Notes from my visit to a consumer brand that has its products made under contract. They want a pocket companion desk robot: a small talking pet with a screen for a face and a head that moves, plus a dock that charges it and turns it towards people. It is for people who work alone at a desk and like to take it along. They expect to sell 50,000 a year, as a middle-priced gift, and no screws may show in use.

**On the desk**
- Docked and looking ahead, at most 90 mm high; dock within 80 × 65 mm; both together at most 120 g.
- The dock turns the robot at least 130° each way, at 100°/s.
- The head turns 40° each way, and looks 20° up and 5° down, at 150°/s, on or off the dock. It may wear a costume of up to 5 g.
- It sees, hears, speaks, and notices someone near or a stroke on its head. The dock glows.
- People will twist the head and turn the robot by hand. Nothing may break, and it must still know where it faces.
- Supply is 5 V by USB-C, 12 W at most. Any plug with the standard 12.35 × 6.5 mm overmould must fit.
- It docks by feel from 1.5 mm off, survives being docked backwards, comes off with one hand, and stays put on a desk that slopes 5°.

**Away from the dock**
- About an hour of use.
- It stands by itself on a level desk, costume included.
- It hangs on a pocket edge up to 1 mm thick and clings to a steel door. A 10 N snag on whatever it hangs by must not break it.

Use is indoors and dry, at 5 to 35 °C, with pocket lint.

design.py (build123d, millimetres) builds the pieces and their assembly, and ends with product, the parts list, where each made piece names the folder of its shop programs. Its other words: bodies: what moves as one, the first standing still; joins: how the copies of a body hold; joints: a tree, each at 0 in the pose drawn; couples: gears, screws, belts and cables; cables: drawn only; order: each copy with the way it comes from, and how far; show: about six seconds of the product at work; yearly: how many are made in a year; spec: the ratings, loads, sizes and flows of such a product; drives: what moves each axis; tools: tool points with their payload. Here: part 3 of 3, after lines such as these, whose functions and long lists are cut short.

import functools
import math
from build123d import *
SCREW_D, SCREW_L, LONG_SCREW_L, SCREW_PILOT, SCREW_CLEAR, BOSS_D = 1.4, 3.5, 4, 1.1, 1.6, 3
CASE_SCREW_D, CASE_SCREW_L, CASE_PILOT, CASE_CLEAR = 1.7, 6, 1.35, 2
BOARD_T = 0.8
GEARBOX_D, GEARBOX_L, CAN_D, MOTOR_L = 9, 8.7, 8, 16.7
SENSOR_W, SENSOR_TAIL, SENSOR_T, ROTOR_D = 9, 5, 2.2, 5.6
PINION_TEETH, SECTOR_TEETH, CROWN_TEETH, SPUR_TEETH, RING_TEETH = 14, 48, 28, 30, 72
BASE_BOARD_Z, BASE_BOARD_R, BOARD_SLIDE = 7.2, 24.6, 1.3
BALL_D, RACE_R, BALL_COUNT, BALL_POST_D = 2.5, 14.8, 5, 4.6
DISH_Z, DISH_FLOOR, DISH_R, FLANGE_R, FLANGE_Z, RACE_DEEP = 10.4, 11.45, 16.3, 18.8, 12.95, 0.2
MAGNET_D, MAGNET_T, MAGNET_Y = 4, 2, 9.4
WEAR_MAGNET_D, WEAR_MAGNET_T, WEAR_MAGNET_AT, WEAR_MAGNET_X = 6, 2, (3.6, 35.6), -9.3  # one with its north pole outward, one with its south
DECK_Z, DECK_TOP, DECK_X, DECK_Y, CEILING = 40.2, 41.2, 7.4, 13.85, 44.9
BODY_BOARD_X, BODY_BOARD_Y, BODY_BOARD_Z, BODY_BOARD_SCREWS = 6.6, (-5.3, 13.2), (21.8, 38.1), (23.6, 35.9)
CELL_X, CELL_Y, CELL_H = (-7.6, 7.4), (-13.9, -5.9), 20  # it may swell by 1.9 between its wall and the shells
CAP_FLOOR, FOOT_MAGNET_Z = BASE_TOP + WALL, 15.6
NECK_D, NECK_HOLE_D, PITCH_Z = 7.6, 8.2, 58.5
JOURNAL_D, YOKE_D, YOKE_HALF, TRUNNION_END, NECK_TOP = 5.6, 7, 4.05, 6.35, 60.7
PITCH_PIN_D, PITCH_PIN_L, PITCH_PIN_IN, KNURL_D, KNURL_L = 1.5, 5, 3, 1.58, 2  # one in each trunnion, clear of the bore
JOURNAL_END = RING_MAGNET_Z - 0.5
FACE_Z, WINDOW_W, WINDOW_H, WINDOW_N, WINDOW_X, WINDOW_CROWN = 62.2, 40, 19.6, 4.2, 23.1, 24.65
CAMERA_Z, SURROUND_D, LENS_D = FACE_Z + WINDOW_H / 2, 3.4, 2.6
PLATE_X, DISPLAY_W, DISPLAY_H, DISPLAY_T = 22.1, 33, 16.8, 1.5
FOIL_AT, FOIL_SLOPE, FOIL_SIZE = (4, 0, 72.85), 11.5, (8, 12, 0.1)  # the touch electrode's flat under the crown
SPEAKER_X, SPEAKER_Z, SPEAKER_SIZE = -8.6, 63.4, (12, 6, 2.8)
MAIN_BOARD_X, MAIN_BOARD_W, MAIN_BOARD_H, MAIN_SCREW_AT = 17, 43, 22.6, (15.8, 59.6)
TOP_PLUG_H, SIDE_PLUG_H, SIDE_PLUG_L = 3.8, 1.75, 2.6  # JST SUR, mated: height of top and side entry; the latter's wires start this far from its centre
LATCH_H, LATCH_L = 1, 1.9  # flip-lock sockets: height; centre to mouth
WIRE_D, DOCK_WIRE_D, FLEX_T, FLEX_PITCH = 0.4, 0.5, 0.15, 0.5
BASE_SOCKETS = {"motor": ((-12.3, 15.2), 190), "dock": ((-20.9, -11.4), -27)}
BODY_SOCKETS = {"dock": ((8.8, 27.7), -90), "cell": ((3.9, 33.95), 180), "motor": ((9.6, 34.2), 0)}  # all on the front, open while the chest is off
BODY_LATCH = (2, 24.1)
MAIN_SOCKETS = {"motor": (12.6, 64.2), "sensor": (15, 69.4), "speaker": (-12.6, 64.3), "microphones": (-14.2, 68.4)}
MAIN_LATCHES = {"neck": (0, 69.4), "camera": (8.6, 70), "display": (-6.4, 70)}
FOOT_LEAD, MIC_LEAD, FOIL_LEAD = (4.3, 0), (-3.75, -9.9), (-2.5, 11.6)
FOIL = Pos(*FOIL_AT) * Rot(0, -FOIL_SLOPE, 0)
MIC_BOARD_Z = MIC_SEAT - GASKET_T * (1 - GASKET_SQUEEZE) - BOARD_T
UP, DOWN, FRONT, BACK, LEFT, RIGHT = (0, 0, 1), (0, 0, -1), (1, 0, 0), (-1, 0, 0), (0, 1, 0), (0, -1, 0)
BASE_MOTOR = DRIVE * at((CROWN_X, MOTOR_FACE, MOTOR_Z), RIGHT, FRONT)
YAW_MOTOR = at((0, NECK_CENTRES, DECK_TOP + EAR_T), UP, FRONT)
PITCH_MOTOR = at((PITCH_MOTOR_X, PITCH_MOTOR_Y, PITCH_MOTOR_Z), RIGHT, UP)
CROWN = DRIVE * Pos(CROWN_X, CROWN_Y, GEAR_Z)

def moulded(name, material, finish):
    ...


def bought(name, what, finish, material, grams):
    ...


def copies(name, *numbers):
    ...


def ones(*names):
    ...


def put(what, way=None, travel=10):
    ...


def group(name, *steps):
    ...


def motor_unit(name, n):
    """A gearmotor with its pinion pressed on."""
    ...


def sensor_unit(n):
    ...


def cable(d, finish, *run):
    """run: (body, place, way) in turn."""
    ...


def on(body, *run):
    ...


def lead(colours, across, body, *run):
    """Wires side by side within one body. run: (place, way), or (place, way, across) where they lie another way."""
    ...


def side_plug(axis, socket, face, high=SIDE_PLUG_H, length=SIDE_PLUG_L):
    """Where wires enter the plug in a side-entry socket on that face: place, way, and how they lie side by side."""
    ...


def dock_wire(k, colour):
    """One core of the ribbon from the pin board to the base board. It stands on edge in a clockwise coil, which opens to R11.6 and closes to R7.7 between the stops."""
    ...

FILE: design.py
def neck_core(k):
    """One of the flat cable's six cores. It twists with the yaw below the neck's bore, and bends with the pitch above it."""
    (low_y, low_z), (high_y, high_z) = BODY_LATCH, MAIN_LATCHES["neck"]
    run = [*on("body", ((BODY_BOARD_X + BOARD_T + LATCH_H / 2, low_y, low_z - LATCH_L), DOWN), ((5.8, low_y, 20.9), BACK), ((0, 0.6, 24.5), UP)),
           *on("neck", ((0, 0, JOURNAL_END), UP), ((0, 0, PITCH_Z), UP)),
           *on("head", ((1, 0, 66.5), (0.5, 0, 1)), ((9, 0, 71.5), (1, 0, 0.3)), ((14.6, high_y, 73.2), FRONT), ((MAIN_BOARD_X - LATCH_H / 2, high_y, high_z + LATCH_L), DOWN))]
    return cable(FLEX_T, "white plastic", *[(body, Vector(place) + Vector(0, (k - 2.5) * FLEX_PITCH, 0), way) for body, place, way in run])


def over_the_edge(name, *start):
    """A flex from the face over the main board's top edge, and down into its socket."""
    y, z = MAIN_LATCHES[name]
    return cable(FLEX_T, FLEX, *on("head", *start, ((MAIN_BOARD_X + 0.6, y, FACE_Z + MAIN_BOARD_H / 2 + 0.8), BACK), ((MAIN_BOARD_X - LATCH_H / 2, y, z + LATCH_L), DOWN)))


WHITE, GREY, PALE, BLACK, NATURAL = "#efeef2 plastic", "#b7b8c1 plastic", "#cfd0d8 plastic", "#111114 plastic", "#f2efe4 plastic"
GEARMOTOR = "micro stepper gearmotor 8 mm, two-phase, 18 degree, 20 ohm, 3.3 V 120 mA, metal gearbox 25:1, 3.7 mN m at 96 rpm"
SENSOR = "rotary position sensor, potentiometer 10k, 333 degrees, hollow D shaft 4 mm, in a 9 mm case made to order"
MOTOR_TORQUE, MOTOR_SPEED, MESH = 0.0037, 576, 0.9  # N m and degrees a second at the gearbox's shaft; efficiency of a mesh
NECK_RATIO, SPUR_RATIO, CROWN_RATIO = SECTOR_TEETH / PINION_TEETH, RING_TEETH / SPUR_TEETH, CROWN_TEETH / PINION_TEETH
BASE_MOTOR_AXIS = BASE_MOTOR.z_axis.direction
BODY_PLUGS = {name: side_plug("x", socket, BODY_BOARD_X + BOARD_T) for name, socket in BODY_SOCKETS.items()}
MAIN_PLUGS = {name: Vector(MAIN_BOARD_X - TOP_PLUG_H, *place) for name, place in MAIN_SOCKETS.items()}
MOTOR_WIRES, SENSOR_WIRES, FLEX = ("blue", "white", "yellow", "orange"), ("red", "green", "black"), "#b8741a plastic"


def drive(joint, n, ratio, meshes):
    """A stepper has no reserve above its rating: beyond it, it loses steps."""
    torque = round(MOTOR_TORQUE * ratio * MESH ** meshes, 4)
    return {"joint": joint, "by": [f"Gearmotor-{n}", f"Gearmotor shaft-{n}"], "rated": torque, "peak": torque, "speed": round(MOTOR_SPEED / ratio)}


product = {
    "name": "Pocket companion robot with turntable dock",
    "yearly": 50000,
    "pieces": {
        **moulded("Lower base shell", "PC-ABS", WHITE),
        **moulded("Upper base shell", "PC-ABS", WHITE),
        **moulded("Light arc", "PC", "#6f7377 plastic"),  # a smoky diffusing grade
        "Base pad": {"folder": "base_pad", "material": "rubber EPDM", "finish": "grey rubber"},
        "Ballast": {"folder": "ballast", "material": "steel DC01", "finish": "zinc steel"},
        **moulded("Gear case", "PBT-GF30", BLACK),
        **moulded("Crown wheel", "acetal (POM)", NATURAL),
        **moulded("Ring gear", "PA6", NATURAL),
        **moulded("Clutch wheel", "acetal (POM)", NATURAL),
        **moulded("Pinion", "PA6", "#d9cfa8 plastic"),
        **moulded("Lower disc", "acetal (POM)", WHITE),
        **moulded("Turntable top", "PC-ABS", WHITE),
        **moulded("Foot cap", "PC-ABS", GREY),
        "Keeper": {"folder": "keeper", "material": "steel DC01", "finish": "zinc steel"},
        "Heel weight": {"folder": "heel_weight", "material": "steel DC01", "finish": "zinc steel"},
        "Cell pad": {"folder": "cell_pad", "material": "foam", "finish": "black foam"},
        "Backing pad": {"folder": "backing_pad", "material": "foam", "finish": "black foam"},
        **moulded("Rear body shell", "PC-ABS", WHITE),
        **moulded("Front body shell", "PC-ABS", WHITE),
        "Rear pad": {"folder": "rear_pad", "material": "rubber EPDM", "finish": "#3a3a3c rubber"},
        "Magnet cover": {"folder": "magnet_cover", "material": "foam", "finish": "black foam"},
        **moulded("Chest window", "PC", BLACK),
        **moulded("Right arm", "PC-ABS", GREY),
        **moulded("Left arm", "PC-ABS", GREY),
        **moulded("Body frame", "PBT-GF30", BLACK),
        **moulded("Neck bush", "acetal (POM)", NATURAL),
        **moulded("Neck", "PC-ABS", "#a9aab3 plastic"),
        **moulded("Sector", "acetal (POM)", NATURAL),
        **moulded("Head frame", "PBT-GF30", BLACK),
        **moulded("Lower head shell", "PC-ABS", WHITE),
        **moulded("Upper head shell", "PC-ABS", WHITE),
        **moulded("Bezel", "PC-ABS", PALE),
        **moulded("Face window", "acrylic", "#17171b plastic"),  # smoked: the screen shines through it
        **moulded("Camera surround", "ABS", BLACK),
        **moulded("Crest", "ABS", "#c3c4cd plastic"),
        **moulded("Crest insert", "PC", "#93a0b4 plastic"),
        "Microphone gasket": {"folder": "microphone_gasket", "material": "foam", "finish": "black foam"},
        "Touch foil": {"folder": "touch_foil", "material": "copper", "finish": "copper"},
        **{f"{name} board": {"folder": f"{name.lower()}_board", "material": "FR4", "finish": "green"} for name in ("Base", "Pin", "Foot", "Body", "Main", "Microphone")},
        **bought("Gearmotor", GEARMOTOR, "steel", "steel", 4.2),
        **bought("Gearmotor shaft", GEARMOTOR, "steel", "steel", 0.1),
        **bought("Angle sensor", SENSOR, BLACK, "PBT", 0.25),
        **bought("Sensor rotor", SENSOR, NATURAL, "acetal", 0.05),
        **bought("Ring magnet", "bonded NdFeB ring magnet 8 x 5.6 x 2, two poles across its diameter", "#3b3b40 plastic", "bonded NdFeB", 0.3),
        **bought("USB-C socket", "USB Type-C receptacle, 6 pin, top mount, 5 V 3 A", "#4b4d50 paint", "stainless steel", 0.6),
        **bought("Spring pin", "spring-loaded contact pin, surface mount, 1.5 x 4.05 free, 0.2 N pressed in 0.6, 1 A", "gold", "brass", 0.04),
        **bought("Cell", "lithium polymer pouch cell 801520, 3.7 V, 200 mAh, 5C, with protection board and 10k thermistor, leads on a keyed plug", "aluminium", "foil pouch", 4.9),
        **bought("Display", "colour IPS display 1.3 inch, 300 x 144 at 0.1 mm, SPI, 3.3 V, LED backlight 20 mA, narrow panel made to order with its driver on a 13-way flex", BLACK, "glass", 2),
        **bought("Camera", "camera module VGA, 5 x 5, 8-bit parallel, 3.3 V, on a 19-way flex", BLACK, "plastic", 0.2),
        **bought("Speaker", "micro speaker 12 x 6, 8 ohm, 0.7 W, with adhesive gasket and leads", BLACK, "steel", 0.8),
        **bought("Radar", "60 GHz presence radar module, antenna in package, 3.3 V", BLACK, "plastic", 0.1),
        **bought("Pitch pin", f"knurled hinge pin {PITCH_PIN_D} x {PITCH_PIN_L}, hardened and ground, straight knurl at one end", "steel", "steel", 0.07),
        "Ball": {"bought": f"BALL {BALL_D}"},
        "Dock magnet": {"bought": f"MAGNET {MAGNET_D}x{MAGNET_T}"},
        "Wearing magnet": {"bought": f"MAGNET {WEAR_MAGNET_D}x{WEAR_MAGNET_T}"},
        "Screw": {"bought": f"TAPPING {SCREW_D}x{SCREW_L}"},
        "Long screw": {"bought": f"TAPPING {SCREW_D}x{LONG_SCREW_L}"},
        "Case screw": {"bought": f"TAPPING {CASE_SCREW_D}x{CASE_SCREW_L}"},
    },
    # The robot is listed with the turntable, as it sits docked. Its magnets pull with 1.5 N against the pins' 0.8, which holds it on a slope of 10 degrees;
    # one hand tips it off over its toe with 7 mN m, which the dock's weight (10 mN m) stands
    # The ring gear and the two sectors are listed with what they drive; each slips on its detents when a hand forces the joint
    # The five balls are listed with the base; they slide and turn in their greased cups, under 0.55 N that acts 4 mm from the axis
    "bodies": {
        "base": ["Lower base shell-1"],
        "base pinion": ["Gearmotor shaft-1", "Pinion-1"],
        "crown": ["Crown wheel-1"],
        "body": ones("Ring gear", "Clutch wheel", "Sensor rotor", "Lower disc", "Turntable top", "Pin board", "Foot cap", "Foot board", "Backing pad", "Keeper", "Cell pad", "Cell",
                     "Rear body shell", "Heel weight", "Magnet cover", "Front body shell", "Chest window", "Right arm", "Left arm", "Body frame", "Body board")
        + copies("Spring pin", 1, 2, 3, 4) + copies("Dock magnet", 1, 2, 3, 4) + copies("Rear pad", 1, 2) + copies("Wearing magnet", 1, 2) + copies("Neck bush", 1, 2)
        + ["Gearmotor-2"] + copies("Screw", 1, 2, 5, 6, 9, 10) + copies("Long screw", 4, 5),
        "yaw pinion": ["Gearmotor shaft-2", "Pinion-2"],
        "neck": ["Neck-1", "Ring magnet-1", "Sensor rotor-2", *copies("Pitch pin", 1, 2), *copies("Sector", 1, 2)],
        "head": ones("Head frame", "Main board", "Radar", "Lower head shell", "Upper head shell", "Bezel", "Face window", "Camera surround", "Camera", "Display", "Crest",
                     "Crest insert", "Speaker", "Microphone board", "Touch foil")
        + copies("Microphone gasket", 1, 2, 3) + ["Gearmotor-3", "Angle sensor-2"] + copies("Screw", 7, 8, 11, 12) + copies("Long screw", 6, 7),
        "pitch pinion": ["Gearmotor shaft-3", "Pinion-3"],
    },
    # No press is relied on: the pinions drive by their flats and are shut in by their neighbours, as are the bushes and the pitch pins
    "joins": [
        ["Light arc-1", "Upper base shell-1", "glue"], ["Base pad-1", "Lower base shell-1", "glue"],
        ["Ballast-1", "Lower base shell-1", "glue"], ["Ballast-2", "Ballast-1", "glue"],
        ["USB-C socket-1", "Base board-1", "solder"], ["Angle sensor-1", "Base board-1", "solder"],
        *[[pin, "Pin board-1", "solder"] for pin in copies("Spring pin", 1, 2, 3, 4)],
        *[[f"Pinion-{n}", f"Gearmotor shaft-{n}", "press"] for n in (1, 2, 3)],
        *[[f"Dock magnet-{n + 2}", "Foot cap-1", "glue"] for n in (1, 2)],
        *[[f"Dock magnet-{n + 2}", "Keeper-1", "magnet"] for n in (1, 2)],
        *[[f"Dock magnet-{n + 2}", f"Dock magnet-{n}", "magnet"] for n in (1, 2)],  # they pull through the foot's floor and the turntable's top and don't touch
        ["Foot board-1", "Foot cap-1", "glue"], ["Backing pad-1", "Foot board-1", "glue"], ["Cell pad-1", "Keeper-1", "glue"], ["Cell-1", "Body frame-1", "glue"],
        *[[part, "Rear body shell-1", "glue"] for part in copies("Rear pad", 1, 2) + copies("Wearing magnet", 1, 2) + ones("Heel weight")],
        *[[part, "Front body shell-1", "glue"] for part in ones("Chest window", "Right arm", "Left arm")],
        *[["Magnet cover-1", magnet, "glue"] for magnet in copies("Wearing magnet", 1, 2)],
        ["Front body shell-1", "Body frame-1", "snap"],
        *[[bush, "Body frame-1", "press"] for bush in copies("Neck bush", 1, 2)],
        ["Ring magnet-1", "Neck-1", "glue"],
        *[[pin, "Neck-1", "press"] for pin in copies("Pitch pin", 1, 2)],
        ["Radar-1", "Main board-1", "solder"],
        *[[part, "Bezel-1", "glue"] for part in ones("Face window", "Camera surround", "Camera", "Display")],
        ["Crest insert-1", "Crest-1", "glue"], ["Crest-1", "Upper head shell-1", "glue"], ["Speaker-1", "Upper head shell-1", "glue"],
        *[[gasket, part, "glue"] for gasket in copies("Microphone gasket", 1, 2, 3) for part in ones("Upper head shell", "Microphone board")],
        ["Microphone board-1", "Upper head shell-1", "glue"], ["Touch foil-1", "Upper head shell-1", "glue"],
        ["Upper head shell-1", "Head frame-1", "snap"],
    ],
    "joints": [
        {"name": "turntable", "type": "hinge", "on": "base", "moves": "body", "at": [0, 0, DISH_Z], "axis": UP, "range": [-150, 150]},
        {"name": "yaw", "type": "hinge", "on": "body", "moves": "neck", "at": [0, 0, DECK_Z], "axis": UP, "range": [-45, 45]},
        {"name": "pitch", "type": "hinge", "on": "neck", "moves": "head", "at": [0, 0, PITCH_Z], "axis": RIGHT, "range": [-10, 25]},
        {"name": "crown", "type": "hinge", "on": "base", "moves": "crown", "at": list(CROWN.position), "axis": UP},
        {"name": "base pinion", "type": "hinge", "on": "base", "moves": "base pinion", "at": list(BASE_MOTOR.position), "axis": list(BASE_MOTOR_AXIS)},
        {"name": "yaw pinion", "type": "hinge", "on": "body", "moves": "yaw pinion", "at": list(YAW_MOTOR.position), "axis": UP},
        {"name": "pitch pinion", "type": "hinge", "on": "head", "moves": "pitch pinion", "at": list(PITCH_MOTOR.position), "axis": RIGHT},
    ],
    # No mesh is set by hand: dowels or a pilot bore locate each gearmotor, and centres stay within 0.1, of the 0.12 that the backlash allows.
    "couples": [
        {"follows": "crown", "drive": "turntable", "ratio": -SPUR_RATIO, "between": ["Crown wheel-1", "Ring gear-1"]},
        {"follows": "base pinion", "drive": "crown", "ratio": -CROWN_RATIO, "between": ["Pinion-1", "Crown wheel-1"]},
        {"follows": "yaw pinion", "drive": "yaw", "ratio": -NECK_RATIO, "between": ["Pinion-2", "Sector-1"]},
        {"follows": "pitch pinion", "drive": "pitch", "ratio": NECK_RATIO, "between": ["Pinion-3", "Sector-2"]},
    ],
    "drives": [drive("turntable", 1, SPUR_RATIO * CROWN_RATIO, 2), drive("yaw", 2, NECK_RATIO, 1), drive("pitch", 3, NECK_RATIO, 1)],
    "tools": [{"on": "Crest-1", "at": [15, 0, 78], "payload_kg": 0.005}],  # a costume on the head

    # Rails: 5 V 2.4 A from the USB-C socket feeds the base board, and through a 1.1 A fuse, the coiled lead, the spring pins and a MOSFET that blocks a reversed dock, the body board.
    # There a Schottky diode runs the robot straight from the dock, while a MOSFET keeps the load off the cell (3.7 V, 1 A peak), which a charger fills at 150 mA.
    # Dock or cell feeds the body board and, through a soft-starting switch and two cores of the neck's flat cable, the main board; each has its own 3.3 V regulator.
    # The body's controller cuts the head off for sleep or when it hangs, and lets go of the cell for shipping or when it is low (6 uA); docking wakes it.
    # Turntable motor: DRV8835 on the base board, pulsed to 120 mA a phase, by its lead; its sensor and the sixteen lamps are soldered to that board.
    # Yaw motor: DRV8835 on the body board, pulsed to 120 mA a phase, by its lead; yaw sensor: a Hall chip on that board, facing the neck's ring magnet.
    # Pitch motor: DRV8835 on the main board, pulsed to 120 mA a phase, by its lead; pitch sensor, speaker, microphones, display and camera: the main board, each by its lead or flex.
    # Touch foil: the touch chip on the microphone board, by its wire. Every dock contact has a surge diode on both sides.
    # There is no stop button and no brake: each controller switches its driver off on a stall or a low cell.
    # The leads' plugs are left out; the wires end where the mated plugs do
    "cables": [
        *lead(MOTOR_WIRES, BASE_MOTOR_AXIS, "base", ((BASE_MOTOR * Pos(0, 1.5, -MOTOR_L)).position + BASE_MOTOR_AXIS * -0.8, UP, BASE_MOTOR_AXIS), ((-20.6, 15.2, 11.3), FRONT), ((-17.6, 14.4, 9.8), (1, -0.2, -0.8)),
              side_plug("z", BASE_SOCKETS["motor"], BASE_BOARD_Z + BOARD_T)),
        *[dock_wire(k, colour) for k, colour in enumerate(("red", "green", "white", "black"))],
        *lead(("red", "red", "green", "white", "black", "black"), LEFT, "body", ((*FOOT_LEAD, CAP_FLOOR + BOARD_T), UP), ((4.6, 4.5, 19.2), (0.2, 1, 0.3), (0, -0.3, 1)),
              ((6.6, 8.6, 20.4), (1, 0.2, 0.6)), BODY_PLUGS["dock"]),
        *lead(("red", "red", "white", "black", "black"), DOWN, "body", ((CELL_X[1], sum(CELL_Y) / 2, 31), (1, 0.8, 0)), ((9, -5.6, 31.6), (0, 1, 0.2)), BODY_PLUGS["cell"]),
        *lead(MOTOR_WIRES, FRONT, "body", ((YAW_MOTOR * Pos(0, 0.8, -MOTOR_L)).position, DOWN), ((1, 12.6, 23.6), (0.3, 1, 0)), ((3.2, 14.5, 28), (0.2, 0, 1)),
              ((6.6, 14.3, 34.2), FRONT, UP), BODY_PLUGS["motor"]),
        *[neck_core(k) for k in range(6)],
        *lead(MOTOR_WIRES, LEFT, "head", ((PITCH_MOTOR * Pos(2.5, 0, -MOTOR_L)).position + Vector(0, 0.3, 0), UP), ((10.6, 13.2, 64.6), FRONT), (MAIN_PLUGS["motor"], FRONT)),
        *lead(SENSOR_WIRES, FRONT, "head", ((0, YOKE_HALF + 0.6, PITCH_Z + SENSOR_TAIL), UP), ((3.6, 5.6, 69), (0.8, 0.4, 0.5), (0.5, 0, -1)), ((8.5, 12, 70.2), (0.6, 0.8, 0), DOWN), (MAIN_PLUGS["sensor"], FRONT, DOWN)),
        # The upper shell's two leads each have a loop of 20 spare, so that it stands beside the head while they are plugged in
        *lead(("red", "black"), UP, "head", ((SPEAKER_X + 2, -SPEAKER_SIZE[0] / 2, SPEAKER_Z), (0.3, -1, 0)), ((-1, -11, 62.5), (1, -0.1, -0.3)), ((8, -11, 59.6), FRONT), ((10.5, -14, 59.6), RIGHT),
              ((4, -17.3, 59.8), BACK), ((1, -15.4, 61.5), (0, 1, 0.7)), ((5, -13.4, 63.6), FRONT), (MAIN_PLUGS["speaker"], FRONT, RIGHT)),
        *lead(("red", "white", "black", "grey", "green", "yellow"), LEFT, "head", ((*MIC_LEAD, MIC_BOARD_Z), DOWN), ((-1, -11.4, 65.4), (1, -0.3, 0)), ((8.5, -12, 65.6), FRONT), ((10.3, -12.3, 67), UP),
              ((8.5, -12.6, 68.4), BACK), ((2.4, -13, 67.4), BACK), ((0.9, -13, 68.8), UP), ((2.4, -13, 70.2), FRONT), ((9, -13.8, 70.4), FRONT), (MAIN_PLUGS["microphones"], FRONT)),
        cable(WIRE_D, "yellow rubber", *on("head", ((FOIL * Pos(-2, 4.5, -FOIL_SIZE[2])).position, (0.6, 0.6, -1)), ((4.4, 8.6, 71.2), LEFT), ((0.5, 11.3, 70.4), BACK), ((*FOIL_LEAD, MIC_BOARD_Z + BOARD_T), DOWN))),
        over_the_edge("display", ((PLATE_X - 1, MAIN_LATCHES["display"][0], FACE_Z + DISPLAY_H / 2), UP)),
        over_the_edge("camera", ((WINDOW_X - 3.2, 2.5, CAMERA_Z - 1), LEFT), ((WINDOW_X - 3.2, MAIN_LATCHES["camera"][0], CAMERA_Z), UP)),
    ],
    # The dock's lead is plugged in, and the turntable wound two turns as it goes down; a D gauge has lined up the sensor's and the clutch's flats
    # The neck's flat cable has bare ends: it is pushed down the bore and latched at the main board before the upper shell goes on, and at the body board
    # before the chest does. The other leads and flexes are plugged in at those same two steps
    "order": [
        put("Lower base shell-1"),
        put("Ballast-1", UP), put("Ballast-2", UP), put("Ring gear-1", UP), put("Clutch wheel-1", UP), put("Crown wheel-1", UP),
        group("gear case", put("Gear case-1"), motor_unit("base motor", 1), put("@base motor", -BASE_MOTOR_AXIS, 25), put(copies("Screw", 3, 4), -BASE_MOTOR_AXIS, 22)),
        put("@gear case", UP, 15), put(copies("Long screw", 1, 2, 3, 8), UP),
        group("base board", put("Base board-1"), put("USB-C socket-1", DOWN), put(sensor_unit(1), DOWN)),
        {"put": ["@base board"], "path": [[BOARD_SLIDE - 0.05, 0, 0], [0, 0, 15]]},
        put(copies("Ball", 1, 2, 3, 4, 5), UP),
        group("turntable", put("Lower disc-1"),
              group("pin board", put("Pin board-1"), put(copies("Spring pin", 1, 2, 3, 4), UP)),
              put("@pin board", UP), put(copies("Dock magnet", 1, 2), UP), put("Turntable top-1", UP), put(copies("Screw", 1, 2), DOWN)),
        put("@turntable", UP, 15),
        group("base cover", put("Upper base shell-1"), put("Light arc-1", UP)),
        put("@base cover", UP), put(copies("Case screw", 1, 2, 3, 4), DOWN, 15), put("Base pad-1", DOWN),
        group("robot",
              put("Head frame-1"), motor_unit("pitch motor", 3), put("@pitch motor", LEFT, 28), put(copies("Screw", 7, 8), LEFT, 25),
              group("neck", put("Neck-1"), put("Sector-2", RIGHT), put(sensor_unit(2), LEFT)),
              put("@neck", BACK, 15), put("Pitch pin-1", LEFT), put("Pitch pin-2", RIGHT),
              {"put": ["Lower head shell-1"], "path": [[0, 0, -3], [2.2, 0, 0], [0, 0, -4.6], [-2.8, 0, 0], [0, 0, -28]]},  # its slot steps over the neck's flange
              put(copies("Long screw", 6, 7), UP, 20),
              group("main board", put("Main board-1"), put("Radar-1", FRONT)),
              put("@main board", FRONT), put(copies("Screw", 11, 12), FRONT),
              group("face", put("Bezel-1"), put("Face window-1", FRONT), put("Camera surround-1", FRONT), put("Display-1", BACK), put("Camera-1", BACK)),
              put("@face", UP, 30),
              group("head cover", put("Upper head shell-1"), group("crest", put("Crest-1"), put("Crest insert-1", DOWN)), put("@crest", UP), put("Touch foil-1", DOWN, 16),
                    put(copies("Microphone gasket", 1, 2, 3), DOWN, 12), put("Microphone board-1", DOWN, 12), {"put": ["Speaker-1"], "path": [[0.5, 0, 0], [0, 0, -10]]}),
              put("@head cover", UP, 20),
              put("Sector-1", DOWN, 16),
              group("body frame", put("Body frame-1"), put("Neck bush-1", UP), put("Neck bush-2", DOWN, 16),
                    motor_unit("yaw motor", 2), put("@yaw motor", UP, 22), put(copies("Screw", 5, 6), UP)),
              put("@body frame", DOWN, 18), put("Ring magnet-1", DOWN, 14), put("Cell-1", DOWN, 22),
              group("back", put("Rear body shell-1"), put(copies("Wearing magnet", 1, 2), FRONT), put("Magnet cover-1", FRONT), put("Heel weight-1", FRONT), put(copies("Rear pad", 1, 2), BACK),
                    group("foot", put("Foot cap-1"), put("Foot board-1", UP), put("Backing pad-1", UP), put(copies("Dock magnet", 3, 4), UP), put("Keeper-1", UP), put("Cell pad-1", UP)),
                    {"put": ["@foot"], "path": [[0.8, 0, 0], [0, 0, -10]]}),
              put("@back", BACK, 24), put(copies("Long screw", 4, 5), FRONT, 18),
              put("Body board-1", FRONT), put(copies("Screw", 9, 10), FRONT),
              group("chest", put("Front body shell-1"), put("Chest window-1", BACK, 14), put(ones("Right arm", "Left arm"), FRONT)),
              put("@chest", FRONT, 18)),
        put("@robot", UP),
    ],
    "show": [
        {"light": True, "seconds": 0.3},
        {"move": {"pitch": 20}, "seconds": 0.4},
        {"move": {"yaw": -40}, "seconds": 0.5},
        {"move": {"turntable": -100, "yaw": 0, "pitch": 8}, "seconds": 1.4},
        {"move": {"pitch": -10}, "seconds": 0.4},
        {"move": {"pitch": 20, "yaw": 40}, "seconds": 0.6},
        {"move": {"turntable": 60, "yaw": -20}, "seconds": 2.1},
        {"move": {"turntable": 0, "yaw": 0, "pitch": 0}, "seconds": 0.8},
    ],
    "spec": {"size": [69, 57, 79], "grams": 100, "volts": 5, "watts": 12},
}
